Hello,

We hire out welding equipment to firms that build tanks, frames and steel structures. Their work is too big to bring to a fixed robot, so the robot must go to the work. We want a self-propelled battery cart, driven by remote control, with a six-axis arc welding arm and all that it needs to weld. We would take 60 a year.

The arm must carry 8 kg, reach at least 1.8 m and weld seams from 0.5 to 3.5 m above the floor with the cart parked alongside. The wire should stay within 1 mm of the seam. Cables around the torch snag on frames today, and we want that gone.

We weld at up to 500 A with 1.2 mm wire, with the arc on about 30% of the time. It must work three hours away from any socket, and ten hours plugged into an ordinary 16 A, 380 V three-phase outlet (IEC 60309). Our fitters are trained on 48 V, so keep the battery at that. It takes our 300 mm wire spools and exchange gas cylinders, 219 mm across and 1,070 mm high.

It crosses paved yards at 12 km/h, short ramps of 1 in 12 and cable covers 30 mm high, and passes gates 1.6 m wide and 2.4 m high. Our trailer takes 2.9 m and 2,000 kg. Expect spatter and grinding dust. People will lean on it: 400 N down on the bodywork over a front wheel, or sideways on whatever holds the cylinder, must do no harm. The emergency stop must be two-channel, ISO 13849 category 3 or better.

The builder is a steel fabrication and machine shop. It can't machine anything longer than 1.2 m, and there is no money for moulds or dies. Our own fitters will repair everything, the arm included. Please aim for a build cost of 50,000 dollars.

Regards

# The design

### A seam at 3.5 m and a gate at 2.4 m

The arm gets links of 840 and 1,100 mm, with the forearm 195 above its elbow and the shoulder 75 out from the turning axis. That reaches 75 + 840 + √(1,100² + 195²) = 2,032 mm to the wrist centre.

The shoulder stands 1,400 above the floor. Straight up, the wrist gets to 1,400 + 1,957 = 3,357, short of the top seams. A longer arm would load every joint, so the arm is lifted instead.

A single-stage sliding mast needs guides longer than its 1.3 m of travel, and the shop can't machine those. A scissor lift would take the deck that the batteries need. A parallelogram needs only laser-cut plates, bored tubes, bushes and pins. Its 1,700 boom takes two thirds of the cart's length and swings 47°, which raises the arm 1,700 × (sin 8° + sin 39°) = 1,306 mm. A 1,200 boom would have to swing at least 66°.

### Holding the arm level on eight bushes

Allowing 350 kg at the head, the ram needs 350 × 9.81 × 1,683 / 542 = 10.7 kN, or about 13 with the boom's weight. A 40/22 cylinder could push that, but a 22 rod over the full 1,114 mm buckles near 19 kN (π²EI/L²), which is too close. The 63/35 ram gives 50 kN at 160 bar, and its rod holds 121 kN on the same reckoning.

The arm's fore-and-aft tilting moment becomes a push and a pull in boom and stay. Their lines are 181 mm apart when lowered and 260 when raised. An emergency stop at the turntable bearing's limit of 3,528 N m puts 19.5 kN on a pin. Bending governs: half of it, 23 mm from cheek to bush, makes 224 N m, or about 150 MPa on 25 mm. Normalised C45 yields at 305. The pins are hardened and ground C45. The bronze bushes are reamed in line after pressing, for 0.05 of play, because that play reaches the torch.

### Standing still on soft tyres

Sideways is the narrow direction. The tyres stand 635 either side of the middle, so 1,825 × 9.81 × 0.635 = 11.4 kN m resists tipping. I estimate 9 kN m in an emergency stop.

Four swinging legs stiffen the cart. Their soles reach only 366 from the middle. If they lifted the tyres, the resistance would fall to 6.6 kN m and the cart could tip. So the leg rams' stroke ends with the soles level with the unloaded treads. Pressure switches stop the rams at 40 bar, when the feet carry about 6.6 kN of the 17.9 kN weight.

### Power from a 16 A socket

At full current the source, cooler and arm take 28.9 kW, or 41 + 1 + 5 = 47 A at 380 V. The socket can't feed that, so the battery supplies the peaks. With the arc on 30% of the time the mean is about 8.5 kW, or 9.2 from the packs at 92% efficiency. Six 48 V, 140 Ah packs hold 40.3 kWh. Four fifths of that lasts 3.5 h alone, and 12 h with a 6.6 kW charger running. Packs of 120 Ah would give 3.0 h, with nothing left for travel.

Each pack's 6.7 kWh has to fit a case of 20 litres. Nickel manganese cobalt cells, at about 450 Wh per litre, take 15 of them. Iron phosphate cells would take 19 and leave no room for the protection board.

Three packs lie low between the rails and three on the right deck. An inverter feeds a standard 380 V welding source.

### Driving and steering

A rear transaxle with a differential and a steered front axle suit yard speeds better than castors. At 900°/s on 530 mm tyres the cart does 15 km/h. The 1,825 kg cart needs about 1.8 kN on the ramp. The wheels give 3.2 kN at peak but only 1.06 continuously.

The steering actuator's 6 kN on an 88 mm lever gives 528 N m with the wheels straight. With half the weight in front and a friction of 0.7, turning freely rolling tyres on the spot takes about 8,950 × 0.7 × 0.13 / √8 = 290. With the brakes on, the 115 mm from kingpin to tyre raises that to some 780, so the driver must release them first.

### Six axes, and what each must hold

Estimated masses at full stretch (link 23 kg at 0.42 m, elbow and feeder 30 at 0.92, forearm and wrist 20 at 1.55, payload 8 at 2.15) put 840 N m on J2. Its motor and reducer give 8 × 141 × 0.8 = 902. The same masses put 270 N m on J3, against 4 × 3 × 41 × 0.8 = 394.

On level ground J1 carries no weight about its axis. Its reducer's 490 N m turns about 130 kg m² at 3.8 rad/s², so it reaches full speed in a second.

With the payload 200 mm beyond the wrist, J4 and J5 each see about 16 N m from it and have 50 and 32. J6 sees 6 with the payload 75 off its axis, and has 24.

J4 needs a large hollow middle. A gear pair cut in the shop costs less than another hollow reducer, but its 0.16 of backlash at a 66 radius would be 1.1 mm at the wire, 450 out. The ring gear is therefore split: one half is turned against the pinion's other flanks and clamped, leaving 0.02, or 0.14 at the wire.

### Keeping cables away from the torch

The torch cable runs inside the forearm, through a tool flange with a 50 bore. The two wrist motors sit beside that way and drive hypoid gears. J6's cross shaft lies on the J5 axis, so its motor must also turn whenever J5 moves. The collision sensor's lead lies under the torch cable's smooth, spatter-proof jacket. As a lead of its own, its spare length would hang some 180 below the forearm's axis and catch on frames.

The arm's harness goes up through the hollow J1 and inside the lower link. Welding leads, gas and water follow the boom, with free loops at the lift, J1 and J2. The brake hoses and those of the front legs run along the rails.

### Sixty a year without dies

Frame, boom and panels are laser-cut, sawn and bent steel. One 100 × 60 × 5 section serves rails, cross members and outriggers. The rails see most at the lift ram's foot, 1,200 behind the front axle: 4.0 kN m from the 350 kg at the head and 2.2 from the rest, or 82 MPa, where S235 yields at 235. The arm's seat is milled after its pedestal is welded, so distortion is cut away.

Base, base deck and turret are sand-cast iron. Lower link, elbow and wrist body are sand-cast A356, because an iron link would add about 20 kg and take J2 to 920 N m, over its rating. Castings need patterns but no dies. They ask for draft, about 3 mm of stock on machined faces, and cores in four of the six. The arm's hoods and cable clamps are printed in nylon powder, which needs no mould.

Motors, reducers, bearings, rams, batteries and welding units are bought. The three main reducers have flanges finished to our order, so the fitters should hold spares.

### Building and repairing it

The frame is welded, painted and bushed first. Running gear, batteries and lift follow, then the arm from its base upward, the equipment, cables and panels.

The middle packs and the pump are reached with the lift raised. A steel channel then stands round the ram's rod and blocks it. Its saddles carry 13 kN on 2 × 29 × 4 mm, or 56 MPa. A bolted yoke comes off to change the gas cylinder.

### Check against the brief

- **Payload 8 kg:** to be tested. J2 has only 7% in hand at full stretch, and that leaves out the cables' weight. They must be weighed: over 6 kg at 1 m out, J2 needs a stronger motor.
- **Reach 1.8 m:** met, 2,032.
- **Seams from 0.5 to 3.5 m:** met in reach. The wrist centre gets 1,813 out at the bottom and 1,864 at the top.
- **Wire within 1 mm:** not met yet. Where the arm's weight crosses the lift's pivots, their play alone can move the wire 4 × 0.05 / 181 × 2,032 = 2.2 mm. They need preloading, which the model lacks, and the wire must then be tested.
- **No snagging:** partly missed. No loose lead hangs at the wrist, but the torch cable bows out behind a bent one. Its jacket is smooth; whether it slides off a frame's edge is to be tested. The bow still needs a smooth guard, to be drawn before release.
- **500 A, 48 V, 16 A inlet:** met. Source and torch are rated 500 A, the packs are 48 V, and the 6.6 kW charger takes 10 A plus its losses.
- **Three and ten hours:** three met by calculation, ten to be tested. Four fifths of the packs' charge, 32.3 kWh, gives 3.5 and 12. Three hours of welding take 27.7, which leaves about 4.5 kWh for travel. At 0.36 kN of rolling resistance and 70% efficiency that is some 30 km on level paving.
- **Spool and cylinder:** met. The spool's cover is 312 across, and the cylinder's holder has a 225 bore.
- **12 km/h:** met by calculation, 15.
- **Remote control:** the cart has the receiver; its hand-held transmitter has yet to be chosen and drawn.
- **Ramp:** enough peak force; motor heating to be tested. The raised front feet clear the start of a 1 in 12 ramp by only about 7 mm, which is to be tested too.
- **Cable covers of 30 mm:** met. The raised feet clear 60, or about 43 with the tyres loaded.
- **Gate:** met with the wheels straight and the arm stowed lengthwise: 1,424 wide over the mudguards and about 2,000 high.
- **Trailer:** met in length, 2,609 over the screw heads; weight to be checked. The sums above use my tally of pieces, 1,825 kg. Cables and hoses come on top, so the first cart must be weighed.
- **Spatter and dust:** guards cover the shaft bearings and the battery tray; to be tested. The tail hood's open slots still lack filters for the inverter's and charger's air.
- **400 N over a front wheel:** the mudguard's arm sees 175 N m of twist, about 88 MPa on 35 × 15, or at most 156 combined with bending, of S355's 355. Its bolted joint is to be tested.
- **400 N on the cylinder's holder:** the rear post is tied to the lift's tower 250 below the load, and sees 53 MPa of S235's 235 if it takes it all; the untied front post and the welds are to be tested.
- **Emergency stop:** two monitored channels with a category 4 relay; the whole circuit is to be validated.
- **Machining length and tooling:** met for milling, turning and tooling. The longest piece that is milled or turned is the lower link, about 1.01 m. Longer plates are only drilled, reamed and tapped in jigs, which the builder has yet to confirm he can do.
- **Repair by the fitters:** served by separate, bolted drives; to be tried.
- **50,000 dollars:** not costed, nor are the hours for 60 a year; both must be before release. Plate work, sand castings, printed covers and the shop-cut J4 gears serve it.

The weakest point is tipping. The right side carries more equipment, which moves the centre of mass about 45 mm and leaves 10.6 kN m against the estimated 9. That must be proved on the first cart, with the lift raised too, before hire. A sixth in hand is too little with people beside the cart, so a monitored limit must slow J1 to J3, whether the arm reaches out or stands upright, and an emergency stop must still take as long as from full speed: braked as hard as now, a slower arm would jolt the cart no less. Speeds and braking are to be worked out for the lift down and raised, and cost time between seams. The long laser-cut plates also have to be deburred by hand.

The model that follows doesn't have the speed limit with its gentler stop yet. That holds up its release, and so do the missing parts and the costing named above.

design.py (build123d, millimetres) builds the pieces and their assembly, and ends with product, the parts list, where each made piece names the folder of its shop programs. Part 1 of 7:

FILE: design.py
"""Mobile welding robot: a six-axis arm on a parallelogram lift, carried by a four-wheeled battery cart."""
import math
from bisect import bisect
from collections import defaultdict, namedtuple
from contextlib import contextmanager
from functools import cache
from itertools import accumulate

from build123d import *


# ---------------------------------------------------------------- materials and finishes
STEEL, S355, SHAFT_STEEL, GEAR_STEEL = "mild steel S235", "structural steel S355", "steel C45", "alloy steel 42CrMo4"
IRON, CAST_ALU, ALU, BRONZE, NYLON, ACETAL = "cast iron", "aluminium A356", "aluminium 6061-T6", "phosphor bronze", "PA12", "acetal (POM)"
YELLOW, ARM_YELLOW, RED = "#f8b31c paint", "#fcc814 paint", "#c81e37 paint"
GREY, BLACK, ZINC, BLACKENED = "#3d4249 paint", "#232428 paint", "zinc steel", "blackened steel"
# The A356 castings are of temper T6, 190 MPa of proof stress at least: the foundry heat treats them before they are machined

# ---------------------------------------------------------------- fasteners and fits
PITCH = {3: 0.5, 4: 0.7, 5: 0.8, 6: 1, 8: 1.25, 10: 1.5, 12: 1.75, 16: 2}
CLEARANCE = {3: 3.4, 4: 4.5, 5: 5.5, 6: 6.6, 8: 9, 10: 11, 12: 13.5, 16: 17.5}
CAP_HEAD = {3: 5.5, 4: 7, 5: 8.5, 6: 10, 8: 13, 10: 16, 12: 18, 16: 24}
HEX_KEY = {3: 2.5, 4: 3, 5: 4, 6: 5, 8: 6, 10: 8, 12: 10, 16: 14}
HEX_HEAD = {8: (13, 5.3), 10: (16, 6.4), 12: (18, 7.5)}  # across flats, height
BUTTON_HEAD = {4: (7.6, 2.2), 5: (9.5, 2.75), 6: (10.5, 3.3)}
WASHER = {6: (6.4, 12, 1.6)}
NUT = {8: ("ISO4032", 13, 6.8)}  # across flats, height
CLINCH = {4: (5.4, 7.9, 2), 6: (8.7, 11, 4)}  # shank, body, height
KEY = {14: (5, 3, 2.3), 15: (5, 3, 2.3), 19: (6, 3.5, 2.8)}  # DIN 6885 by shaft: side, depth in the shaft, depth in the hub
PLAY, TIGHT, LEAD_IN = 0.06, 0.07, 0.5  # off a shaft that slides, on one that is pressed, chamfer at every seat
BUSH_PRESS, CLOSE_IN, BUSH_EASE = 0.05, 0.04, 0.02  # a bronze bush of ISO 4379: its s6 outside, what its bore loses as it is pressed in, and what is left over size
CLOSE_PLAY, NIP = 0.03, 0.03  # off a shaft whose play reaches the torch; that a clamped bearing ring stands proud of its seat
SHIM = 0.5  # a pack of shims as drawn; each is made up at fitting, in steps of 0.02
CORD, RING_STEP = 1.5, (2, 1.15)  # O-rings, and the width and depth of the step that each lies in
# Every screw and nut goes in with medium thread locker.


def grid(width, height, at=(0, 0)):
    return [(at[0] + u * width / 2, at[1] + v * height / 2) for u, v in ((-1, -1), (1, -1), (1, 1), (-1, 1))]


def polar(radius, angle, at=(0, 0)):
    return at[0] + radius * math.cos(math.radians(angle)), at[1] + radius * math.sin(math.radians(angle))


def circle_of(count, d, start=0, at=(0, 0)):
    return [polar(d / 2, start + 360 * k / count, at) for k in range(count)]


# ---------------------------------------------------------------- arm: axes and pose
ARM_Y, ARM_Z = 80, 950  # middle of the base face
J2_OUT, J2_UP, LINK_L, J4_UP, FOREARM_L, FLANGE_OUT = 75, 450, 840, 195, 1100, 75
J1_POSE, J2_POSE, J5_POSE = 90, -46, 75  # from the middle of J1, which looks ahead of the cart; from upright; from straight on
J1_RANGE, J2_RANGE, J3_RANGE, J4_RANGE, J5_RANGE, J6_RANGE = (-170, 170), (-90, 145), (-190, 75), (-190, 190), (-140, 140), (-270, 270)
# J3 counts from square to the lower link; with J2 it gives the forearm its 455 degrees from the level. J5 and J6 are limited by the torch cable inside the wrist.
# J1 to J3 are zeroed against their hard stops, J4 to J6 on their marks.
DOWEL_D, DOWEL_L, DOWEL_SUNK = 10, 28, 15  # locate base, deck, turret and lower link

# ---------------------------------------------------------------- arm: drives
Motor = namedtuple("Motor", "frame pilot pilot_l bolt_circle bolt flange stator brake encoder shaft shaft_l rating kg")
BIG_MOTOR = Motor(130, 110, 5, 145, 8, 14, 110, 40, 41, 19, 42, "2.5 kW 8 Nm 5000 rpm", 9.6)
MID_MOTOR = Motor(90, 80, 4, 100, 6, 10, 115, 38, 37, 14, 32, "1 kW 4 Nm 5000 rpm", 5.3)
SMALL_MOTOR = Motor(60, 50, 3, 70, 4, 8, 75, 32, 28, 9, 32, "0.4 kW 0.9 Nm 6000 rpm", 1.6)
ENCODER_R, SHAFT_FLAT = 43, 1  # depth of the flat that a set screw bears on
# The reducers' maker finishes case and output flange to the sizes below, as for any series of robots; each unit's order states them. kg: case, carrier.
Reducer = namedtuple("Reducer", "joint model flange flange_t pilot back length carrier spigot bore case_bolts out_bolts ratio kg")
J1_REDUCER = Reducer("J1", "490 Nm, hollow, with centre gear and pinion", 222, 36, 182, 28, 40, 156, 76, 66, (8, 8, 204), (10, 8, 98), 32.54, (6, 8.6))
J2_REDUCER = Reducer("J2", "1000 Nm, with input gear", 208, 24, 178, 20, 54, 150, 56, 34, (8, 18, 193), (12, 8, 88), 141, (4.6, 9.3))
J3_REDUCER = Reducer("J3", "410 Nm, with spiral bevel input", 159, 22, 136, 18, 44, 112, 56, 20, (6, 12, 148), (10, 8, 80), 41, (2.2, 4.1))
SPIGOT_L, RACE_END, CASE_GRIP = 4, 20, 26  # in a thicker flange than CASE_GRIP the screws' heads are sunk
# The bearing of the J1 reducer takes 1764 Nm of tilt, to which the controller ramps J2, and 3528 Nm in an emergency stop.
J1_PINION_D, J1_WHEEL_D, J1_OUTLET = 36, 144, polar(66, 135)
J1_LOWER_SEAL, J1_UPPER_SEAL = (50, 62, 7), (50, 65, 8)
J1_SEAL_SEAT, J1_ANVIL_WAY = 13, 60  # depth of the lower seal's seat from under the deck; bore of the shoulder between seal and bearing
J1_MOTOR_AT = (0, -(J1_PINION_D + J1_WHEEL_D) / 2)
J3_PINION_R, J3_CROWN_R, J3_MOTOR_OUT, J3_MOTOR_RISE = 15, 45, 92, 8
J4_MODULE, J4_TEETH, J4_PINION_TEETH, GEARHEAD_RATIO, GEARHEAD_L, GEARHEAD_PILOT = 1.5, 88, 20, 15, 72, 40
J4_MOTOR_ANGLE = -65
J4_MOTOR_AT = polar(J4_MODULE * (J4_TEETH + J4_PINION_TEETH) / 2, J4_MOTOR_ANGLE)
GEARHEAD_BOLTS = circle_of(4, 52, J4_MOTOR_ANGLE + 45)
WRIST_MODULE, WRIST_TEETH, J5_HYPOID, J6_HYPOID, J6_BEVEL = 1, 20, 60, 25, 1.75
BACKLASH, J4_BACKLASH = 0.08, 0.02  # off each gear's teeth; what is left at J4 once the ring gear's leaf is set
RING_FACE, LEAF_SEAT = 10, 80
BEARINGS = {"6810": (50, 65, 7), "6203": (17, 40, 12), "6904": (20, 37, 9), "6822": (110, 140, 16), "7001A": (12, 28, 8), "6002": (15, 32, 9), "6902": (15, 28, 7),
            "RA7008": (70, 86, 8), "3006": (30, 55, 19)}
SEATS = {size: (bore + 0.02, outer - (0.01 if outer < 30 else 0.02), width) for size, (bore, outer, width) in BEARINGS.items()}  # pressed rings
PUSH_FIT = 0.01  # h5 and H7
SEATS["RA7008"] = (70 - PUSH_FIT, 86 + PUSH_FIT, 8)  # its thin rings slide in and are clamped; they are sold up to 0.12 narrow, so each lies on a pack of shims
ROLLER_SEAT = BEARINGS["RA7008"][2] + SHIM - NIP
SEATS.update({size: (bore + 0.02, outer + PUSH_FIT, width) for size, (bore, outer, width) in BEARINGS.items() if size in ("6203", "6904")})  # at J3 the outer rings slide
WAVE_FREE, WAVE_FITTED = 3.8, 2  # heights of the wave spring behind the floating ring

# ---------------------------------------------------------------- arm: base, from its mounting face
STOCK = 3  # on the machined faces of castings
BASE_FOOT, BASE_FOOT_T, BASE_H, BASE_R, BASE_TOP_R, BASE_FACE, BASE_WALL = 340, 36, 200, 148, 128, -173, 9
BASE_BOLTS, BASE_DOWELS = grid(300, 300), [(-155, 100), (155, -100)]
DECK_T, DECK_H, NECK_R, GEAR_FLOOR = 18, 72, 123, 23
NECK_BOLTS, DECK_BOLTS = [polar(112, a) for a in (0, 45, 135, 180)], [(-104, -150), (104, -150)]
DECK_DOWELS = [polar(114, a) for a in (90, -20)]
STOP_R, STOP_D, DECK_STOP_SEAT, TURRET_STOP_SEAT = 137, 16, 32, 20  # hard stop of J1
DECK_STOP, DECK_STOP_BOSS = polar(STOP_R, J1_POSE), 20  # behind the axis: the dead sector lies over the boom
PLUG_PLATE_Z, PLUG_PLATE_BOLTS = 124, grid(180, 110)
PLUG_BOX = (266, 127, 148, 3)  # width, depth, height, wall
PLUG_BOX_SCREWS = [(-20, -50), (-20, 50)]
PLUG_BOX_ENTRY = (86, 80, 14)  # depth from the hood's back edge, height, corner
Socket = namedtuple("Socket", "name shell contacts at d flange screws trunk")  # MIL-DTL-5015
SOCKETS = [Socket("Power", 40, "insert 40-9: 1 contact of 46 A, 22 of 23 A and 24 of 13 A", (74, 12), 56, 70, tuple(grid(55.6, 55.6)), 22),
           Socket("Harness", 20, "signal contacts", (-80, -30), 29, 40, tuple(grid(32, 32)[::2]), 13)]
PLUG_OUT, PLUG_TAIL, BASE_WINDOW, CELL_BOX_SCREWS = 59, 40, (208, 92), [(-10, -48), (-10, 48)]
PLUG_PLATE_TAPS = [(s.at[0] + u, s.at[1] + v) for s in SOCKETS for u, v in s.screws] + CELL_BOX_SCREWS

# ---------------------------------------------------------------- arm: turret, from its underside
TURRET_Z = BASE_H + DECK_H + J1_REDUCER.length
SHOULDER = (J2_OUT, J2_UP - TURRET_Z)
TURRET_R, TURRET_FLOOR, TURRET_BACK, J2_SEAT, TURRET_FRONT, BARREL_R = 118, 28, -76, -118, -165, 120
TURRET_BORE, PIPE_COLLAR, EYEBOLT_AT, EYEBOLT_Z, TURRET_CLIP = 64, 8, (94, -92), 251, (174, 30)
TURRET_EARTH, TURRET_EARTH_Z = (-88, 28), 23
HOLDER_AT, HOLDER_T, HOLDER_SCREWS = (-148, 112), 28, [(62, -22), (62, 12)]  # the dress passes from J1 to J2 here
WEB_FRONT, POST_AT, POST_L, POST_TURN, POST_SCREWS = -118, (6, 16), 76, 20, [(-14, 0), (14, 0)]  # carries the feeder's control cable
HOOD_R, HOOD_L, HOOD_WALL = 92, 204, 3
HOOD_SCREWS = [polar(r, a, SHOULDER) for r, a in ((120, -30), (106, 50), (106, 130), (120, 210))]

# ---------------------------------------------------------------- arm: lower link, x from J2 to J3, z away from the turret
LINK_FACE = J2_SEAT - J2_REDUCER.length
J3_SEAT = -71
LINK_CRANK = LINK_FACE - (J3_SEAT - J3_REDUCER.length)
LINK_MID, LINK_LEAN, LINK_WALL, J2_HUB_R, J3_HUB_R = 32, 4, 9, 88, 80
LINK_ROWS = [(-56, -76, 80, -22, 54, 3, 0), (70, -60, 92, -22, 63, 3, 0), (170, -25, 101, -22, 66, 3, 0), (300, 1, 110, -22, 66, 3, 0),
             (420, 14, 121, -22, 66, 3, 0), (500, 17, 126, -22, 66, 3, 0), (580, 11, 127, -22, 66, 3, 0), (690, -12, 116, -22, 64, 3, 0),
             (780, -46, 93, -22, 58, 3, 0), (904, -64, 66, -22, 46, 3, 0)]
LINK_ENDS = dict(start=(66, "dome"), end=(66, "dome"))
LINK_WINDOWS, LINK_WINDOW_D = [(300, 60), (640, 64)], 46
J2_STOP, J3_STOP, OVERRUN = (135, 23), (100, 168), 1.5  # the link's stop pins, as radius and angle about each axis; degrees from the end of the range to the stop
LINK_STOPS = [(polar(*J2_STOP), 0), (polar(*J3_STOP, (LINK_L, 0)), -42)]
LINK_STOP_D, LINK_STOP_L, LINK_STOP_SEAT, SECTOR_T = 20, 70, 34, 10
LINK_EARTH, LINK_EARTH_Z = (380, 66), -26
LINK_SCOOP, LINK_SCOOP_Z = [(-80, -84), (4, -4, 8), (2, 28, 16), (-80, 96)], 56  # recess in the J2 end
LINK_CLAMPS, CLAMP_PITCH, CLAMP_T, CLAMP_RING = [(242, 82), (736, 76)], 60, 7, (42, 16, 36)  # ring: out, up, bore

# ---------------------------------------------------------------- arm: elbow and forearm, from J3
ELBOW_R, ELBOW_BACK, ELBOW_CHEEK, ELBOW_PAD, ELBOW_BORE = 85, 52, 72, 83, 112
J4_REAR, J4_FRONT, J4_CASE_R, J4_NOSE_R, J4_BEARING_X = 112, 243, 112, 90, 142
ELBOW_COVER_BOLTS, FEEDER_BRACKET_BOLTS = circle_of(6, 136, 30), [(30, -45), (68, -45)]
ELBOW_RIB = [(96, -24), (204, 37)]  # along the cheek's lower edge
GUIDE_SCREWS, GUIDE_H, GUIDE_HOLE, ELBOW_EARTH = [(-46, -14), (-46, 14)], 80, 40, (34, 20)
J4_COVER_T, J4_COVER_BOLTS, J4_FACE_FOOT = 12, circle_of(12, 206, J4_MOTOR_ANGLE)[1:], 86
SEAL_RING_BOLTS, SEAL_RING_L = circle_of(8, 162, 22.5), 14
TUBE_D, TUBE_BORE, TUBE_END, TUBE_FLANGE = 116, 84, 680, 140
TUBE_BOLTS, RING_GEAR_BOLTS = circle_of(8, 128, 22.5), circle_of(8, 97)
WRIST_BORE, RING_GEAR_PILOT = 57, 88
FEEDER = (-212, 5, -88, 70, 162, 296)  # from, to along x, y and z
FEEDER_BOLTS = [(-185, -45), (-25, -45), (-25, -20), (-185, 48)]  # none stands over the J4 motor

# ---------------------------------------------------------------- arm: wrist, from its centre
BODY_REAR, BODY_TAPER, BODY_WALL_X, BODY_FRONT = TUBE_END - FOREARM_L, -212, -153, -135
BODY_IN, BODY_RIM, BODY_OUT, BODY_HALF, BODY_NOSE_HALF, BODY_FLOOR = -30, -88, -115, 74, 58, -42
WRIST_COVER_SCREWS = [(x, s * z) for x, z in ((-385, 68.5), (-297, 68.5), (-170, 59.5)) for s in (-1, 1)]
WRIST_MOTOR_X, WRIST_MOTOR_Y, WRIST_MOTOR_Z, PINION_Y, HYPOID_OFFSET = -212, -74, 32, -86, 16
CASE_DOWELS, CASE_FLOOR, CASE_PORT = [(-54, -24), (-54, 24)], 42, 24
WRIST_BOLTS, CASE_BOLTS = ([(PINION_Y + y, z) for z in (-36, 36)] for y in (-13, 13))
WRIST_DOWELS = [(PINION_Y, -45), (PINION_Y, 45)]
DOWEL_POSITION = 0.02  # the zone that holds each hole of a pair of round dowels
WRIST_R, WRIST_IN, WRIST_OUT, WRIST_CHAMBER = 57, -61, -110, 92
WRIST_CAP_BOLTS, RETAINER_BOLTS, RETAINER_T = circle_of(4, 103, 45), circle_of(6, 95), 6
PINION_BEARING_X, PINION_SHAFTS = -56, [(PINION_Y, -HYPOID_OFFSET), (PINION_Y, HYPOID_OFFSET)]
TILT_R, TILT_TOP, TILT_FACE, TILT_BOSS_R, TILT_BOSS_IN, TILT_BOSS_OUT = 52, 14, 66, 38, -28, -54
J5_RING_FACE, J6_RING_FACE, J6_RING_HUB, CROSS_BEARING = -PINION_Y - 7.4, -PINION_Y + 7.4, 11, -TILT_BOSS_OUT - 3
TILT_BOLTS, BEVEL_BOLTS, BEVEL_FOOT, BEVEL_SEAL = circle_of(6, 58), circle_of(4, 61), 19, (55, 63, 5)
BEVEL_SEAL_Z, SEAL_SLEEVE_SEAT = 21, 53
PINION_ROOM, CORE_PLUG_D, CORE_PLUG_H = 23, 16, 4  # depth of the pocket for the J6 bevel pinion, and the plug in its floor
TOOL_BORE, TOOL_PILOT, TOOL_BOLTS, TOOL_DOWEL = 50, 76, circle_of(8, 63, 22.5), polar(31.5, 45)
ADAPTER_L, SENSOR_BOLTS, TORCH_BEND = 16, circle_of(4, 82, 45), 36
TORCH_BOW = 28  # the torch cable is long enough for the straight wrist, and bows out behind the bent one

FEEDER_PORTS = {"wire": ((0, 195), 18), "current": ((-50, 232), 26), "gas": ((-50, 268), 16), "flow": ((-22, 268), 12), "return": ((-22, 248), 12), "control": ((36, 250), 20)}
DRESS = {"current": (17, (-9, 0)), "control": (10, (5, -10)), "return": (7, (13, 0)), "gas": (10, (5, 10)), "flow": (7, (4, 0))}  # each lead's diameter, and its place in the bundle
TIE_OFF = 19  # a tie on either side of each clamp keeps the dress from sliding through it

# ---------------------------------------------------------------- cart: frame, from the floor under the front axle
WHEELBASE, TRACK, TYRE_D, TYRE_W, NOSE, TAIL = 1600, 1270, 530, 130, -450, 2150
AXLE_Z, MIDDLE = TYRE_D / 2, (NOSE + TAIL) / 2
RAIL_W, RAIL_H, RAIL_WALL, RAIL_R, RAIL_L, RAIL_X, RAIL_Z = 60, 100, 5, 8, 2200, 255, 170
RAIL_TOP, RAIL_IN, RAIL_OUT = RAIL_Z + RAIL_H / 2, RAIL_X - RAIL_W / 2, RAIL_X + RAIL_W / 2
CROSS_Y, OUTRIGGER_Y, SHORT_OUTRIGGER_Y = (-200, 270, 1200, 1490, 2080), (535, 905, 1275), (1490, 1755, 2065)
OUTRIGGER_L, SHORT_OUTRIGGER_L, FLOOR_T, TRAY_Z = 345, 245, 8, 136
FLOOR_Z = RAIL_TOP + FLOOR_T
SIDE_DECK = [(232, 500), (640, 500, 6), (640, 1310, 6), (540, 1310, 10), (540, 1525, 6), (232, 1525)]
REAR_UNIT_AT, REAR_UNIT_BOLTS = (386, 1908), grid(200, 400)
INNER_UNIT_AT, INNER_UNIT, INNER_UNIT_BOLTS = (170, 2006), (130, 210), grid(100, 236)  # charger on the right, the source's contactors on the left
REAR_DECK = [(232, 1680), (540, 1680), (540, TAIL - 12), (104, TAIL - 12), (104, 1874, 6), (232, 1874, 10)]
AXLE_SEAT_BOLTS = grid(84, 104)
BULKHEAD_Y, BULKHEAD_TOP = -120, 555

# ---------------------------------------------------------------- cart: steering, from the kingpin at hub height
KINGPIN_X, BEAM_D, BEAM_WALL, BEAM_Z, EYE_H, EAR_T = 520, 60, 12, 250, 80, 12
PIN_D, BUSH_D, BUSH_L, BUSH_FLANGE, END_FLOAT = 25, 32, 30, 3, 0.3
SLEEVE_L, SLEEVE_NOSE, SLEEVE_TAPER, SLEEVE_DRAW = 10, 0.8, 0.2, 0.5  # expansion sleeves: length, wall at the nose, slope, room to be drawn in
ROD_END_D, ROD_END_W = 20, 25
EAR_IN = EYE_H / 2 + BUSH_FLANGE + END_FLOAT
KNUCKLE_X, TRACK_ROD_AT, ACTUATOR_AT, STEERING_STROKE = 35, (-45, 140), (10, 88), (-50, 42)
ACTUATOR_POST, ACTUATOR_POST_D, ACTUATOR_EYE, ACTUATOR_EYE_W = (-RAIL_X, 184), 44, (KINGPIN_X + ACTUATOR_AT[0], ACTUATOR_AT[1]), 33
ACTUATOR_PIN_L, ACTUATOR_PIN_TAIL = ACTUATOR_EYE_W + END_FLOAT, 8  # over and under the steering arm
HUB_IN, HUB_FACE, HUB_OUT, WHEEL_BOLTS, DISC_BOLTS = 68, 132, 150, circle_of(4, 114.3, 45), circle_of(6, 74)
STUB_END, HUB_FLANGE_T, CALIPER_BOLTS = HUB_OUT - 9.8, 15, [(-66, -26), (-66, 26)]

# ---------------------------------------------------------------- cart: stabilisers, from their cross shaft
SHAFT_Y, SHAFT_D, LEG_X, LEG_HUB_D, LEG_HUB_L, LEG_GAP, CHEEK_T, CLEVIS_D = -290, 45, 336, 60, 95, 58, 10, 20
SHAFT_BLOCK_L, RAIL_END_L, SHAFT_WAY, SHAFT_GUARD_D, SHAFT_GUARD_L = 80, 80, 50, 60, 35
SWIVEL_D, SWIVEL_W, SWIVEL_BALL, SWIVEL_BALL_W = 68, 25, 60, 32  # spherical plain bearing GE 45 ES of ISO 12240, which follows the shaft as it bends
LEG_PIN, LEVER_PIN, RAM_ANCHOR, LEG_SWING, FOOT_DROP, FOOT_D, FOOT_SWING = (-125, -50), (-88, -25), (-25, 260), 33, 60, 60, (-202.9, 66.5)
CROSS_PINS, ANCHOR_PRONG = (-14, 14), 15
LEVER_PINS_TURN = 90 - LEG_SWING  # the lever's cross pins lie on the shaft's neutral axis when the feet bear
# The ram's stroke ends at LEG_SWING, with the soles level with the unloaded treads: the feet cannot lift a tyre off the floor, and the tyres keep the tipping line.
# The tyres sag about 17 under the cart, so the feet meet the floor before that. A pressure switch stops each ram at LEG_BAR, 5 kN: the feet then carry over a third of the weight.
# All four legs swing the same way: the feet stand still, and the cart rolls 7 forward over them with its brake lifted.
LEG_BAR = 40

# ---------------------------------------------------------------- cart: panels
COWL_LOW, COWL_FOLD, COWL_TOP, COWL_WING = (388, 214), (205, 340), (200, -250, 557), (308, 510)
COWL_SCREWS, COWL_LIP_SCREWS = [(-181, 233), (181, 233)], [(-160, -185), (160, -185)]
COWL_SLOTS = [(-72, 308), (72, 308), (-143, 278), (0, 278), (143, 278), (-72, 247), (72, 247)]
VENT_D, VENT_PITCH = 5, 9
GUARD_X, GUARD_W, GUARD_END, GUARD_TOP, GUARD_BOLT = 634, 156, (320, 380), (145, 562), (595, 581)
LOCK_ROOM = 25  # each flap of a front mudguard stands so much further from the axle, for the tyre at full lock
GUARD_ARM_T, GUARD_ARM_BOLTS, LAMP_AT, HOSE_HOLE, HOSE_HOLE_D = 15, [(282, 390), (282, 470)], (345, 413), (377, 492), 22
HOOD_PATH, TAIL_SCREWS = [(TAIL, 205), (TAIL, 560), (TAIL - 80, 640), (1690, 640)], [(x, 235) for x in (-480, -160, 160, 480)]
TAIL_CHEEK_X, TAIL_CHEEK_SCREW = 536, (-250, FLOOR_Z + 22)

# ---------------------------------------------------------------- cart: equipment
PACK, PACK_PITCH, PACK_BOLTS, TRAY_PACKS_Y = (290, 255, 270), 262, grid(312, 130)[::2], 712
PACK_POLE, POLE_HOOD, TRAY_COVER_SCREWS = 40, 18, grid(400, 700)
TRAY_COVER, TRAY_COVER_T, TRIM_L = (360, 800, PACK[2] + 36), 3, 72
BATTERY_BOX_AT, BATTERY_BOX, LID_T, LID_Z = (463, 905), (346, 800), 4, 540
LID_SCREWS, BOX_NOTCH = [(-110, -22), (110, -22)], (295, -38)
CABINET_AT, CABINET, CABINET_BOLTS = (493, 785), (258, 460, 303), grid(120, 490)
RACK, RACK_R, RACK_TUBE, RACK_WALL, RACK_POST_L = (288, 530), 44, 22, 2.5, 114
RACK_POSTS = grid(*(size - 2 * RACK_R + RACK_R * math.sqrt(2) for size in RACK))
CONTROL_BOX_AT, CONTROL_BOX, CONTROL_BEVEL, BOX_T = (323, 1075), (216, 224, 631), (30, 60), 3
CONTROL_BOX_BOLTS, DOOR_SCREWS, GLANDS = grid(254, 150, (108, 112)), [(112, 600), (14, 396), (96, 396), (202, 396)], [(36, 315), (72, 315)]
BOARD, BOARD_AT, BOARD_HOLES, SPACER_L = (160, 70, 1.6), (101, 545), grid(150, 60) + [(0, -15), (0, 15)], 12
TERMINALS = {"beacon": (-72, 16), "source": (-72, -6), "contactors": (-45, 26), "controller": (-2, 26), "stop": (31, 26), "reset": (49, 26), "key": (62, 26),
             "radio": (-54, -26), "supply": (-34, -26), "relay inputs": (2, -26), "relay contacts": (46, -26)}
MODULES_AT, MODULE_SCREWS = {"Radio receiver": (51, 455), "Converter": (119, 455), "Safety relay": (169, 455)}, [(0, -32), (0, 32)]
MODULE_H = {"Radio receiver": 60, "Converter": 60, "Safety relay": 100}
RESET_AT, AERIAL_AT, PENDANT_AT, CRADLE_SCREWS = (100, 500), (135, 180), (108, 240), [(-50, -16), (50, -16)]
PANEL_THREAD, BEACON_AT, KEY_SWITCH_AT = 22, (46, 70), (60, 445)
WELDER_AT, WELDER, WELDER_BOLTS, WELDER_EYE = (-445, 825), (304, 610, 562), grid(220, 440), (-78, -220)
TRAVEL_UNIT_AT, CONTACTOR_AT, UNIT_BOLTS = (374, 1362), (374, 1462), [(-88, -12), (88, -12)]
CONTACTOR_H, CHARGER_H, SOURCE_SWITCH_H, INLET_D, INLET_Z = 210, 360, 190, 70, 500
GAS_AT, GAS_D, GAS_H, GAS_RING_Z, GAS_RING_R, GAS_RING_T, GAS_PLAY = (-359, 1385), 219, 1070, 918, 131, 15, 6  # the exchange cylinder of GB 5099, 219 across
GAS_POSTS, GAS_POST_D, GAS_POST_WALL, GAS_TIE_Z = [(0, -137), (0, 137)], 30, 4, 895
GAS_GUARD = (-480, -290, 420, 865)  # from, to along x and z
EARTH_LUG, REAR_EARTHS, LEFT_EARTH, RIGHT_EARTH, PLATFORM_EARTH = (20, 14), [(140, 219), (-140, 219)], (-590, 1178), (512, 1356), (118, 305)
PUMP_Y, PUMP_BOLTS = 1345, grid(360, 140)

# ---------------------------------------------------------------- lift, as (y, z)
HEAD_PIVOT, STAY_PIVOT = (40, 830), (-120, 625)
BOOM_L, BOOM_DROOP, BOOM_SWING = 1700, 8, 47
TOWER_PIVOT, TOWER_STAY_PIVOT = (polar(BOOM_L, BOOM_DROOP, at) for at in (HEAD_PIVOT, STAY_PIVOT))
TOWER_IN, TOWER_T, BOOM_IN, CHEEK_IN, STAY_IN, PLATE_T, PIVOT_TUBE_D, PIVOT_TUBE_BORE = 210, 15, 190, 108, 86, 12, 60, 30
RAM_FOOT, RAM_EYE, RAM_GAP, LUG_T, RIB_SPAN = (1200, 270), (-550, -40), 70, 15, 200
PIN_GUARD_BOLTS = circle_of(2, 72, 90)
BOOM_ROOF, BOOM_BELLY, BOOM_BOX_END, BOOM_DUCT, BOOM_DUCT_D = 62, -110, -1330, (120, -20), 70
PROP_L, PROP_W, PROP_T, PROP_WEB, PROP_LEG = 500, 54, 4, -22, 33  # service prop: from gland to saddle; back of the web and edge of the legs, from the rod's axis
PROP_SADDLE_D, PROP_SADDLE, PROP_WEB_L, PROP_CATCH = 41, 6, 486, (21, 250)  # the web ends under the rod's eye
PROP_Y, PROP_SCREWS = -110, [(0, 100), (0, 400)]  # where it is stowed on the boom's roof
PLATFORM_T, PLATFORM_FRONT, PLATFORM_HALF, PLATFORM_CORNER, FRONT_PLATE_Y = 20, -260, 195, 42, -150
PLATFORM_SKIM, PLATFORM_SEAT_END, SIDE_PLAY = 2, 254, 0.05  # milled off the arm's seat after welding; left beside each shimmed bush
HATCH, HATCH_Y, HATCH_SCREWS = 150, 120, grid(170, 110, (0, 140))
BAND_H, BAND_PITCH, BAND_ROWS = 99, 30.5, ((7, 76), (9, 46), (7, 19))
SPOOL_X, SPOOL_AT, SPOOL_GUSSETS = -160, (480, 1195), (266, 312)

# ================================================================ sketches and features
Hole = namedtuple("Hole", "kind at out d depth through sink screw tag")
Cut = namedtuple("Cut", "kind face out height")
PIECES, FEATURES_OF, FEATURES = {}, {}, defaultdict(list)
HOME, CUT = Location(), Mode.SUBTRACT


def plane(axis, level, frame=HOME):
    """Where a sketch square to an axis lies: its coordinates are (y, z), (x, z) or (x, y)."""
    return frame * {"X": Plane.YZ.offset(level), "Y": Plane.XZ.offset(-level), "Z": Plane.XY.offset(level)}[axis[-1]].location


def point(frame, *at):
    return (frame * Pos(*at)).position


def way(side, frame=HOME):
    return point(frame, *((side[-1] == a) * (-1 if side[0] == "-" else 1) for a in "XYZ")) - frame.position


def outline(*corners):
    """A polygon; a corner (u, v, r) is rounded."""
    edges, ends = [], []
    for k, corner in enumerate(corners):
        here, r = Vector(corner[:2]), sum(corner[2:])
        a, b = ((Vector(c[:2]) - here).normalized() for c in (corners[k - 1], corners[(k + 1) % len(corners)]))
        half = math.radians(a.get_angle(b)) / 2
        ends.append((here + a * (r / math.tan(half)), here + (a + b).normalized() * (r / math.sin(half) - r), here + b * (r / math.tan(half))) if r else (here,))
    for before, arc in zip(ends[-1:] + ends, ends):
        if (arc[0] - before[-1]).length > 1e-6:
            edges.append(Edge.make_line(before[-1], arc[0]))
        if len(arc) == 3:
            edges.append(Edge.make_three_point_arc(*arc))
    return Face(Wire(edges))


def hull(*circles):
    """A belt round circles (u, v, r) and points (u, v), taken anticlockwise."""
    circles, lines, edges = [(Vector(c[:2]), sum(c[2:])) for c in circles], [], []
    for (a, ra), (b, rb) in zip(circles, circles[1:] + circles[:1]):
        angle = math.degrees(math.atan2((b - a).Y, (b - a).X) - math.acos((ra - rb) / (b - a).length))
        lines.append((a + Vector(polar(ra, angle)), b + Vector(polar(rb, angle)), angle))
    for (centre, r), before, line in zip(circles, lines[-1:] + lines, lines):
        if r:
            edges.append(Edge.make_three_point_arc(before[1], centre + Vector(polar(r, before[2] + (line[2] - before[2]) % 360 / 2)), line[0]))
        edges.append(Edge.make_line(*line[:2]))
    return Face(Wire(edges))


def rect(u0, u1, v0, v1, r=0):
    return outline((u0, v0, r), (u1, v0, r), (u1, v1, r), (u0, v1, r))


def disc(d, at=(0, 0)):
    return Face(Wire.make_circle(d / 2, Plane((*at, 0))))


def slot(length, width, at=(0, 0)):
    return hull((at[0] - (length - width) / 2, at[1], width / 2), (at[0] + (length - width) / 2, at[1], width / 2))


def sector(r0, r1, start, end):
    inner, outer = ([polar(r, angle) for angle in (start, (start + end) / 2, end)] for r in (r0, r1))
    return Face(Wire([Edge.make_line(inner[0], outer[0]), Edge.make_three_point_arc(*outer), Edge.make_line(outer[2], inner[2]), Edge.make_three_point_arc(*inner[::-1])]))


def mirrored(*half):
    """The corners of an outline that is symmetric about its v axis, from its right half."""
    return [*half, *((-c[0], *c[1:]) for c in reversed(half))]


def inset(corners, by):
    """The corners of an anticlockwise polygon, with its sides moved in."""
    moved = []
    for k, corner in enumerate(corners):
        here = Vector(corner[:2])
        a, b = (here - Vector(corners[k - 1][:2])).normalized(), (Vector(corners[(k + 1) % len(corners)][:2]) - here).normalized()
        here += Vector(-a.Y - b.Y, a.X + b.X) * (by / (1 + a.dot(b)))
        moved.append((here.X, here.Y, *corner[2:]))
    return moved


def gear_outline(module, teeth):
    """Involute teeth of 20 degrees, the first on the u axis."""
    pitch, edges = module * teeth / 2, []
    base, root, tip = pitch * math.cos(math.radians(20)), pitch - 1.25 * module, pitch + module
    roll = lambda r: math.tan(math.acos(min(base / r, 1))) - math.acos(min(base / r, 1))
    half = lambda r: math.degrees((math.pi * module / 2 - BACKLASH) / (2 * pitch) + roll(pitch) - roll(r))
    radii = [max(base, root) + (tip - max(base, root)) * (k / 4) ** 1.5 for k in range(5)]
    for angle in (360 * k / teeth for k in range(teeth)):
        for side in (-1, 1):
            edges.append(Edge.make_spline([Vector(polar(r, angle + side * half(r))) for r in radii]))
            if root < base:
                edges.append(Edge.make_line(polar(root, angle + side * half(root)), polar(base, angle + side * half(base))))
        edges.append(Edge.make_three_point_arc(*(polar(tip, angle + side * half(tip)) for side in (-1, 0, 1))))
        edges.append(Edge.make_three_point_arc(*(polar(root, angle + a) for a in (half(root), 180 / teeth, 360 / teeth - half(root)))))
    return Face(Wire(edges))


def pad(sketches, axis, start, end, mode=Mode.ADD, frame=HOME):
    """Extrudes one sketch or several between two levels of an axis."""
    sketches = sketches if isinstance(sketches, list) else [sketches]
    extrude([plane(axis, start, frame) * s for s in sketches], end - start, dir=way(axis, frame), mode=mode)


def block(x0, x1, y0, y1, z0, z1, r=0, mode=Mode.ADD):
    pad(rect(x0, x1, y0, y1, r), "Z", z0, z1, mode)


def lofted(axis, *sections, mode=Mode.ADD, frame=HOME):
    """A ruled loft through (level, sketch) pairs."""
    loft([plane(axis, level, frame) * sketch for level, sketch in sections], ruled=True, mode=mode)


def blend(builder, r):
    """Rounds the inside corners where the last feature meets what was there."""
    solid, corners = builder.part.solid(), []
    for edge in builder.edges(Select.NEW):
        a, b, *_ = [f.normal_at(edge @ 0.5) for f in solid.faces() if edge in f.edges()] * 2
        corners += [edge] * (a.dot(b) < 0.85 and solid.is_inside(edge @ 0.5 + (a - b) * 0.3))
    fillet(corners, r)


def revolved(profile, axis="Z", at=(0, 0), mode=Mode.ADD, frame=HOME):
    """Revolves the corners (radius, level) about a line along the axis."""
    origin, along, out = point(plane(axis, 0, frame), *at), way(axis, frame), way("Y" if axis == "X" else "X", frame)
    revolve(Plane(origin, out, out.cross(along)).location * outline(*profile), Axis(origin, along), mode=mode)


def turned(outside, inside=(), start=0, edge=LEAD_IN):
    """A round piece along z: steps (diameter, up to z) outside and inside, with every outer corner chamfered. A step from one fit to another is a ramp."""
    def wall(steps):
        levels = [start, *(z for _, z in steps)]
        ramps = [2 * (abs(a - b) < 0.1) for (a, _), (b, _) in zip(steps, steps[1:])] + [0]
        return [(d / 2, z) for k, (d, _) in enumerate(steps) for z in (levels[k], levels[k + 1] - ramps[k])]
    corners, profile = [Vector(c) for c in wall(outside) + wall(inside or [(0, outside[-1][1])])[::-1]], []
    for before, here, after in zip(corners[-1:] + corners, corners, corners[1:] + corners[:1]):
        a, b = here - before, after - here
        size = min(edge, a.length / 2, b.length / 2) if here.X and a.cross(b).Z > a.length * b.length / 2 else 0
        profile += [here - a.normalized() * size, here + b.normalized() * size] if size else [here]
    profiled([(p.X, p.Y) for p in profile])


def profiled(corners):
    """A round piece along z from its corners (radius, z)."""
    FEATURES["profile"] = [(round(r, 4), round(z, 4)) for r, z in corners]
    revolved(FEATURES["profile"])


def holes(side, level, points, d, depth, through=True, sink=None, kind="drill", screw=None, tag=None, frame=HOME, pointed=False):
    """Holes into the face that looks toward side; sink is a counterbore (diameter, depth); a pointed one ends in the drill's cone."""
    out = way(side, frame)
    places = [point(plane(side, level, frame), *p) for p in points]
    profile = [(0, 0), (d / 2, 0), (d / 2, -depth)]
    if sink:
        profile[:2] = [(0, STOCK), (sink[0] / 2, STOCK), (sink[0] / 2, -sink[1]), (d / 2, -sink[1])]
    if kind == "ream":
        profile[1:2] = [(d / 2 + LEAD_IN, 0), (d / 2, -LEAD_IN)]
    if kind == "tap" and not through:
        profile += [((d - PITCH[d]) / 2, -depth), ((d - PITCH[d]) / 2, -depth - 2 * PITCH[d])]
    tool = Solid.revolve(Plane.XZ.location * outline(*profile, (0, profile[-1][1] - 0.3 * d * pointed)), 360, Axis.Z)
    add([Plane(at, z_dir=out).location * tool for at in places], mode=CUT)
    FEATURES["holes"] += [Hole(kind, at, out, d, depth, through, sink, screw, tag) for at in places]


def tapped(side, level, points, size, depth, through=False, frame=HOME):
    holes(side, level, points, size, depth, through, kind="tap", frame=frame)


def reamed(side, level, points, d, depth, through=True, frame=HOME, pointed=False):
    holes(side, level, points, d, depth, through, kind="ream", frame=frame, pointed=pointed)


def bolt_holes(side, level, points, size, depth, sink=0, tag=None):
    """Clearance holes, with the heads on this side, sunk so deep."""
    holes(side, level, points, CLEARANCE[size], depth, sink=sink and (CAP_HEAD[size] + (2 if size > 6 else 1), sink), screw=size, tag=tag)


def clinch_holes(side, level, points, size, depth):
    """For self-clinching nuts, which stand on this side."""
    holes(side, level, points, CLINCH[size][0], depth, screw=size, tag="clinch")


def grease_ways(side, level, points, depth):
    """Into a gear chamber, tapped for plugs."""
    holes(side, level, points, 5, depth, tag="grease")
    tapped(side, level, points, 6, 8)


def nipple_hole(side, level, at, depth):
    """Through to a plain bearing."""
    holes(side, level, [at], 6, depth, kind="tap", tag="nipple")


def zero_mark(side, level, at):
    """Lines up with its fellow across the joint when the axis is at zero."""
    holes(side, level, [at], 2, 1, through=False, tag="mark", pointed=True)


def key(shaft, start, end):
    """Opposite the flat for the set screw."""
    side, sunk, _ = KEY[shaft]
    block(sunk - side - shaft / 2, sunk - shaft / 2, -side / 2, side / 2, start, end)


def keyway(shaft, start, end):
    side, sunk, depth = KEY[shaft]
    block(-depth - shaft / 2, sunk - shaft / 2, -side / 2, side / 2, start, end, mode=CUT)


def milled(side, floor, sketch, height, kind="pocket", frame=HOME):
    """Takes away what stands over floor, inside the sketch."""
    face, out = plane(side, floor, frame) * sketch, way(side, frame)
    extrude(face, height, dir=out, mode=CUT)
    FEATURES["cuts"].append(Cut(kind, face, out, height))


def faced(side, level, sketch, height=2 * STOCK):
    milled(side, level, sketch, height, "face")


def bored(side, level, d, depth, at=(0, 0), seat=True, frame=HOME):
    """A round recess from the face at level; a seat has its lead-in."""
    sign = -1 if side[0] == "-" else 1
    milled(side, level - sign * depth, disc(d, at), depth, "seat" if seat else "recess", frame)
    if seat:
        revolved([(0, level), (d / 2 + LEAD_IN, level), (d / 2, level - sign * LEAD_IN), (0, level - sign * LEAD_IN)], side[1], at, CUT, frame)


def ring_step(side, level, d, at=(0, 0), frame=HOME):
    """Takes an O-ring at the mouth of a seat."""
    bored(side, level, d + 2 * RING_STEP[0], RING_STEP[1], at, False, frame)


def sealed_seat(side, level, d, depth, at=(0, 0), frame=HOME):
    ring_step(side, level, d, at, frame)
    bored(side, level + RING_STEP[1] * (1 if side[0] == "-" else -1), d, depth - RING_STEP[1], at, frame=frame)


def folded(t, *facets, relief=0):
    """Bent sheet from the corners (x, y, z, rounding) of one of its faces. The first facet runs anticlockwise seen from outside; each other hangs on the first that it shares a line with."""
    r, flats = t * (1 if t < 3 else 1.5), []
    sides = lambda p: zip(p, p[1:] + p[:1])
    for facet in facets:
        p = [Vector(c[:3]) for c in facet]
        normal = sum((a.cross(b) for a, b in sides(p)), Vector()).normalized()
        own = Plane(p[0], p[1] - p[0], normal)
        flat = dict(corners=p, turn=normal, normal=normal, lay=own.location.inverse(),
                    face=own.location * outline(*((*tuple(own.to_local_coords(q))[:2], *c[3:]) for q, c in zip(p, facet))))
        lines = [(f, a, (b - a).normalized(), normal.cross(d - c).normalized()) for f in flats for a, b in sides(f["corners"]) for c, d in sides(p)
                 if normal.cross(f["turn"]).length > 0.01 and all((q - a).cross((b - a).normalized()).length < 1e-4 for q in (c, d))]
        for parent, a, along, onward in lines[:1]:
            back, n = parent["turn"].cross(along), parent["normal"]
            angle, down = 180 - back.get_angle(onward), onward.dot(n) < 0
            setback, hinge, spans = (r + t * down) * math.tan(math.radians(angle / 2)), onward.cross(back).normalized(), []
            flat["normal"] = n.rotate(Axis((0, 0, 0), hinge), angle)
            for f, inward in ((parent, back), (flat, onward)):
                f["face"] = (f["face"] - Plane(a, along, along.cross(inward)).location * rect(-3000, 3000, -1, setback)).face()
                spans.append([(Vector(v) - a).dot(along) for v in f["face"].vertices() if abs((Vector(v) - a).dot(inward) - setback) < 1e-4])
            ends = [a + back * setback + along * s for s in (max(map(min, spans)) + relief, min(map(max, spans)) - relief)]
            revolve(Face(Wire.make_polygon([*ends, ends[1] - n * t, ends[0] - n * t])), Axis(ends[0] + n * (-r - t if down else r), hinge), angle)
            k = 0.38 if r <= t else 0.43
            allowance = math.radians(angle) * (r + k * t)
            flat["lay"] = parent["lay"] * Pos(back * (2 * setback - allowance)) * Location(a, hinge, -angle) * Pos(-a)
            FEATURES["bends"].append(dict(zone=[point(parent["lay"], q) for q in (*ends, *(e - back * allowance for e in ends[::-1]))], angle=-angle if down else angle, radius=r, k=k))
        flats.append(flat)
    for flat in flats:
        extrude(flat["face"], t, dir=-flat["normal"])
    FEATURES["flats"], FEATURES["thickness"] = flats, t


def strip(t, path, axis, start, end, r=0):
    """Bent sheet of one section; the metal lies to the left of the path. r rounds the free corners."""
    corner = lambda k, level: (*point(plane(axis, level), *path[k]), r * (k in (0, len(path) - 1)))
    start, end = (end, start) if axis == "Y" else (start, end)
    folded(t, *([corner(k, start), corner(k + 1, start), corner(k + 1, end), corner(k, end)] for k in range(len(path) - 1)))


def finished(builder, name, **facts):
    """Enters a piece in the parts list, with its threads."""
    part = builder.part
    part.label, FEATURES_OF[name] = name, defaultdict(list, FEATURES)
    threads = [dict(male=False, d=h.d, pitch=PITCH[h.d], **{"from": tuple(h.at), "to": tuple(h.at - h.out * h.depth)}) for h in FEATURES["holes"] if h.kind == "tap"]
    PIECES[name] = {**({"threads": threads} if threads else {}), **facts}
    FEATURES.clear()
    return part


def made(builder, name, material, finish):
    return finished(builder, name, folder=name.lower().replace(" ", "_"), material=material, finish=finish)


def bought(builder, name, sold_as, kg, finish="steel", material="steel", **facts):
    return finished(builder, name, bought=sold_as, grams=round(kg * 1000, 1), finish=finish, material=material, **facts)


# ================================================================ sculpted bodies
def cross_section(x, y0, y1, z0, z1, n, mid, slope, side):
    """The outline across X at x: y0 to y1 wide at height mid, z0 to z1 high. n: 2 an ellipse, 3 full, 6 nearly square; (above, below) if they differ. Both halves lean in from mid by slope, the draft."""
    y, half, edges = (y0 + y1) / 2, (y1 - y0) / 2, []
    for high, power in zip((z1 - mid, z0 - mid), n if isinstance(n, tuple) else (n, n)):
        if abs(high) < 1e-6:
            edges.append(Edge.make_line((x, y1, mid), (x, y0, mid)))
            continue
        lean = min(slope * abs(high), 0.6 * half)
        turns = [k * math.pi / 400 for k in range(401)]
        rise = [abs(math.sin(t)) ** (2 / power) if 0 < k < 400 else 0 for k, t in enumerate(turns)]
        fine = [Vector(x, y + (half - lean * r) * math.copysign(abs(math.cos(t)) ** (2 / power), math.cos(t)), mid + high * r) for t, r in zip(turns, rise)]
        run = [0, *accumulate((b - a).length for a, b in zip(fine, fine[1:]))]
        spots = [(bisect(run, s := run[-1] * k / 12) - 1, s) for k in range(1, 12)]
        points = [fine[0], *(fine[i] + (fine[i + 1] - fine[i]) * ((s - run[i]) / (run[i + 1] - run[i])) for i, s in spots), fine[-1]]
        ways = [Vector(0, -lean, way * high).normalized() * (run[-1] / 12) for way in (1, -1)]
        edges.append(Edge.make_spline(points, ways, parameters=list(range(13)), scale=False))
    return Wire([edges[side < 0], Edge.make_line((x, y0, mid), (x, y1, mid))] if side else edges)

def rounded(s, depth, how):
    """Rows that close the end s over depth: a "dome", a barrel about "y" or "z" (which narrows at its tip, for draft), or "flat" with an edge of that radius."""
    x, y0, y1, z0, z1, n, mid = s
    y, out = (y0 + y1) / 2, []
    for f in (0.12, 0.2, 0.3, 0.4, 0.5, 0.6, 0.7, 0.8, 0.87, 0.93, 0.97, 0.99, 1):
        fy, fz = {"dome": (f, f), "y": (1, f), "z": (f, 1 - (1 - f) ** 4 * 1.3), "flat": (1, 1)}[how]
        edge = abs(depth) * (1 - f) * (how == "flat")
        out.append((x + depth * (1 - math.sqrt(1 - f * f)), y + (y0 - y) * fy + edge, y + (y1 - y) * fy - edge, mid + (z0 - mid) * fz + edge, mid + (z1 - mid) * fz - edge, n, mid))
    return out


def even(rows):
    """Rows at even steps, on curves that pass through the given ones and never overshoot them: a loft through uneven sections bulges."""
    flat = [(*r[:5], *(r[5] if isinstance(r[5], tuple) else (r[5], r[5])), r[6]) for r in rows]
    steps = [math.hypot(b[0] - a[0], max(abs(v - u) for u, v in zip(a[1:5], b[1:5]))) for a, b in zip(flat, flat[1:])]
    rates = [[(v - u) / h for u, v in zip(a, b)] for a, b, h in zip(flat, flat[1:], steps)]
    slopes = [rates[0], *([2 * p * q / (p + q) if p * q > 0 else 0 for p, q in zip(a, b)] for a, b in zip(rates, rates[1:])), rates[-1]]
    out, count = [], min(max(round(sum(steps) / 15), 20), 40)
    for i in range(count):
        s, k = i * sum(steps) / (count - 1), 0
        while k < len(steps) - 1 and s > steps[k]:
            s, k = s - steps[k], k + 1
        t, h = s / steps[k], steps[k]
        r = [(1 + 2 * t) * (1 - t) ** 2 * a + t * (1 - t) ** 2 * h * p + t * t * (3 - 2 * t) * b + t * t * (t - 1) * h * q for a, b, p, q in zip(flat[k], flat[k + 1], slopes[k], slopes[k + 1])]
        out.append((*r[:5], (r[5], r[6]), r[7]))
    return out


def laid(rows, wall, start, end, past):
    rows = [(*r[:5], r[5] if len(r) > 5 else 2.5, r[6] if len(r) > 6 else (r[3] + r[4]) / 2) for r in rows]
    if wall:
        slope = lambda k, i: (rows[min(k + 1, len(rows) - 1)][i] - rows[max(k - 1, 0)][i]) / (rows[min(k + 1, len(rows) - 1)][0] - rows[max(k - 1, 0)][0])
        rows = [(r[0], *(r[i] + wall * math.hypot(1, slope(k, i)) * (1 if i % 2 else -1) for i in range(1, 5)), *r[5:]) for k, r in enumerate(rows)]
    for way, how in ((1, start), (-1, end)):
        first, rest = (rows[0], rows[1:]) if way > 0 else (rows[-1], rows[-2::-1])
        first = (first[0] + way * (wall if how else -past * bool(wall)), *first[1:])
        rows = ((rounded(first, way * max(how[0] - wall, 1), how[1]) if how else [first]) + rest)[::way]
    return even(rows)


def body(rows, wall=0.0, start=None, end=None, side=0, past=1.0, draft=1.5, at=Plane.XY):
    """A smooth solid along X through rows (x, y0, y1, z0, z1, n, mid); n and mid may be left off; mid = z0 (a flat bottom) is for solid bodies with square or dome ends only.
    start, end: (depth, "dome", "y", "z" or "flat") closes that end inside the first or last x, round or with an edge radius, and the next row lies further in than depth; None cuts it square and leaves it open.
    With wall: the room inside, which runs past an open end. side: 1 or -1 gives only what lies above or below mid; a room then reaches 1 past it, so that a half shell is the one less the other. at: where X, Y and Z lie."""
    rows = [(*r[:6], r[6] - side * bool(wall)) for r in laid(rows, wall, start, end, past)]
    near = [(rows[max(k - 1, 0)], rows[min(k + 1, len(rows) - 1)]) for k in range(len(rows))]
    steep = [min(math.hypot(1, max(abs(b[1] - a[1]), abs(b[2] - a[2])) / (b[0] - a[0])), 4) for a, b in near]
    return Solid.make_loft([at * cross_section(*r, math.tan(math.radians(draft)) * s, side) for r, s in zip(rows, steep)])


# ================================================================ cart: frame
def box_tube(name, length):
    """A length of the frame's hollow section, along y."""
    corners = mirrored((RAIL_W / 2, -RAIL_H / 2, RAIL_R), (RAIL_W / 2, RAIL_H / 2, RAIL_R))
    with BuildPart() as p:
        pad(outline(*corners), "Y", -length / 2, length / 2)
        pad(outline(*((u, v, RAIL_R - RAIL_WALL) for u, v, _ in inset(corners, RAIL_WALL))), "Y", -length / 2, length / 2, CUT)
    return made(p, name, S355, GREY)


@cache
def make_rail():
    return box_tube("Rail", RAIL_L)


@cache
def make_rail_end():
    """Behind a rear shaft block"""
    return box_tube("Rail end", RAIL_END_L)


@cache
def make_cross_member():
    return box_tube("Cross member", 2 * RAIL_IN)


@cache
def make_outrigger():
    return box_tube("Outrigger", OUTRIGGER_L)


@cache
def make_short_outrigger():
    return box_tube("Short outrigger", SHORT_OUTRIGGER_L)


@cache
def make_shaft_block():
    """Closes a rail and carries the stabiliser shaft."""
    seat, relief = SWIVEL_W + END_FLOAT, 5
    with BuildPart() as p:
        Box(RAIL_W, SHAFT_BLOCK_L, RAIL_H)
        bored("+X", RAIL_W / 2, SWIVEL_D - 0.02, seat)
        bored("+X", RAIL_W / 2 - seat, SWIVEL_BALL - 2, relief, seat=False)
        bored("+X", RAIL_W / 2 - seat - relief, SHAFT_WAY, RAIL_W - seat - relief + 0.5, seat=False)
        nipple_hole("-Z", -RAIL_H / 2, ((RAIL_W - SWIVEL_W) / 2, 0), (RAIL_H - SWIVEL_D) / 2 + 1)
    return made(p, "Shaft block", S355, GREY)


@cache
def make_shaft_guard():
    """Keeps spatter and grit from the bearing in a shaft block."""
    with BuildPart() as p:
        pad((disc(SHAFT_GUARD_D) - disc(SHAFT_WAY)).face(), "Z", 0, SHAFT_GUARD_L)
    return made(p, "Shaft guard", S355, GREY)


@cache
def make_axle_beam():
    with BuildPart() as p:
        pad((disc(BEAM_D) - disc(BEAM_D - 2 * BEAM_WALL)).face(), "X", 35 - KINGPIN_X, KINGPIN_X - 35)
    return made(p, "Axle beam", S355, BLACK)


def kingpin_eye_outline():
    return hull((0, 0, 32), (-35, 32), (-35, -32))


@cache
def make_kingpin_eye():
    with BuildPart() as p:
        pad(kingpin_eye_outline(), "Z", -EYE_H / 2, EYE_H / 2)
        bored("+Z", EYE_H / 2, BUSH_D, EYE_H + 0.5)
        nipple_hole("+Y", 32, (-8, 0), 21)
    return made(p, "Kingpin eye", S355, BLACK)


@cache
def make_axle_saddle():
    """Braces the axle beam on a rail."""
    with BuildPart() as p:
        pad(outline((-64, 0), (-14, 0), (-14, 38), (-40, 38, 6), (-64, 10, 6)), "X", -6, 6)
        pad(disc(BEAM_D + 0.2, (0, BEAM_D / 2)), "X", -6, 6, CUT)
    return made(p, "Axle saddle", S355, GREY)


@cache
def make_axle_seat():
    with BuildPart() as p:
        block(-60, 60, -70, 70, 0, 10, r=8)
        tapped("+Z", 10, AXLE_SEAT_BOLTS, 10, 10, through=True)
    return made(p, "Axle seat", S355, GREY)


@cache
def make_actuator_post():
    top = BEAM_Z + EAR_IN + EAR_T - RAIL_TOP
    with BuildPart() as p:
        turned([(ACTUATOR_POST_D, top)], [(0, top - EAR_T), (ROD_END_D, top)])  # the screw's shoulder stands in the bore
        tapped("+Z", top - EAR_T, [(0, 0)], 16, 26)
    return made(p, "Actuator post", S355, GREY)


def shifted(points, at):
    return [(at[0] + u, at[1] + v) for u, v in points]


def pack_row(x, y):
    return [(x, y + k * PACK_PITCH) for k in (-1, 0, 1)]


@cache
def make_battery_tray():
    with BuildPart() as p:
        block(-RAIL_IN, RAIL_IN, CROSS_Y[1] + RAIL_W / 2 - TRAY_PACKS_Y, CROSS_Y[2] - RAIL_W / 2 - TRAY_PACKS_Y, -FLOOR_T, 0, r=12)
        tapped("+Z", 0, [q for at in pack_row(0, 0) for q in shifted(PACK_BOLTS, at)], 8, FLOOR_T, through=True)
        tapped("+Z", 0, TRAY_COVER_SCREWS, 6, FLOOR_T, through=True)
    return made(p, "Battery tray", STEEL, GREY)


@cache
def make_pump_tray():
    half = (CROSS_Y[3] - CROSS_Y[2] - RAIL_W) / 2
    with BuildPart() as p:
        block(-RAIL_IN, RAIL_IN, -half, half, -FLOOR_T, 0, r=12)
        tapped("+Z", 0, PUMP_BOLTS, 8, FLOOR_T, through=True)
    return made(p, "Pump tray", STEEL, GREY)


@cache
def make_right_deck():
    with BuildPart() as p:
        pad(outline(*SIDE_DECK), "Z", -FLOOR_T, 0)
        tapped("+Z", 0, [q for at in pack_row(*BATTERY_BOX_AT) for q in shifted(PACK_BOLTS, at)], 8, FLOOR_T, through=True)
        tapped("+Z", 0, shifted(UNIT_BOLTS, TRAVEL_UNIT_AT) + shifted(UNIT_BOLTS, CONTACTOR_AT) + [RIGHT_EARTH], 8, FLOOR_T, through=True)
    return made(p, "Right deck", STEEL, GREY)


@cache
def make_left_deck():
    with BuildPart() as p:
        pad(outline(*((-c[0], *c[1:]) for c in SIDE_DECK[::-1])), "Z", -FLOOR_T, 0)
        bolt_holes("-Z", -FLOOR_T, shifted(WELDER_BOLTS, WELDER_AT), 8, FLOOR_T)
        tapped("+Z", 0, [LEFT_EARTH], 8, FLOOR_T, through=True)
    return made(p, "Left deck", STEEL, GREY)


@cache
def make_rear_deck():
    """Turned over for the left side."""
    with BuildPart() as p:
        pad(outline(*REAR_DECK), "Z", -FLOOR_T / 2, FLOOR_T / 2)
        tapped("+Z", FLOOR_T / 2, shifted(REAR_UNIT_BOLTS + REAR_EARTHS, REAR_UNIT_AT) + shifted(INNER_UNIT_BOLTS, INNER_UNIT_AT), 8, FLOOR_T, through=True)
    return made(p, "Rear deck", STEEL, GREY)


@cache
def make_tail_bar():
    with BuildPart() as p:
        pad(rect(-530, 530, 205, 255, 5), "Y", -10, 0)
        tapped("+Y", 0, TAIL_SCREWS, 6, 10, through=True)
    return made(p, "Tail bar", STEEL, GREY)


@cache
def make_bulkhead():
    wall = [(x, 0, z, r) for x, z, r in mirrored((300, RAIL_TOP, 0), (300, 490, 10), (190, 525, 0), (190, BULKHEAD_TOP, 0))]
    with BuildPart() as p:
        folded(6, wall[::-1], [(-190, 0, BULKHEAD_TOP), (190, 0, BULKHEAD_TOP), (190, -100, BULKHEAD_TOP, 8), (-190, -100, BULKHEAD_TOP, 8)])
        pad(rect(-150, 150, 270, 470, 30), "Y", -6, 0, CUT)
        bolt_holes("+Y", 0, mirrored(*GUARD_ARM_BOLTS), 8, 6, tag="nut")
        tapped("+Z", BULKHEAD_TOP, shifted(COWL_LIP_SCREWS, (0, -BULKHEAD_Y - 6)), 6, 6, through=True)
    return made(p, "Bulkhead", S355, GREY)


@cache
def make_bulkhead_gusset():
    """Braces the bulkhead on a rail"""
    with BuildPart() as p:
        pad(outline((0, 0), (46, 0), (46, 120, 30), (16, 270, 6), (0, 270)), "X", -4, 4)
    return made(p, "Bulkhead gusset", S355, GREY)


@cache
def make_cowl_bracket():
    with BuildPart() as p:
        strip(4, [(-14, 0), (30, 0), (30, BULKHEAD_Y - NOSE - 2)], "Z", -13, 13)
        bolt_holes("+Y", 4, [(0, 0)], 8, 4, tag="nut")
    return made(p, "Cowl bracket", STEEL, GREY)
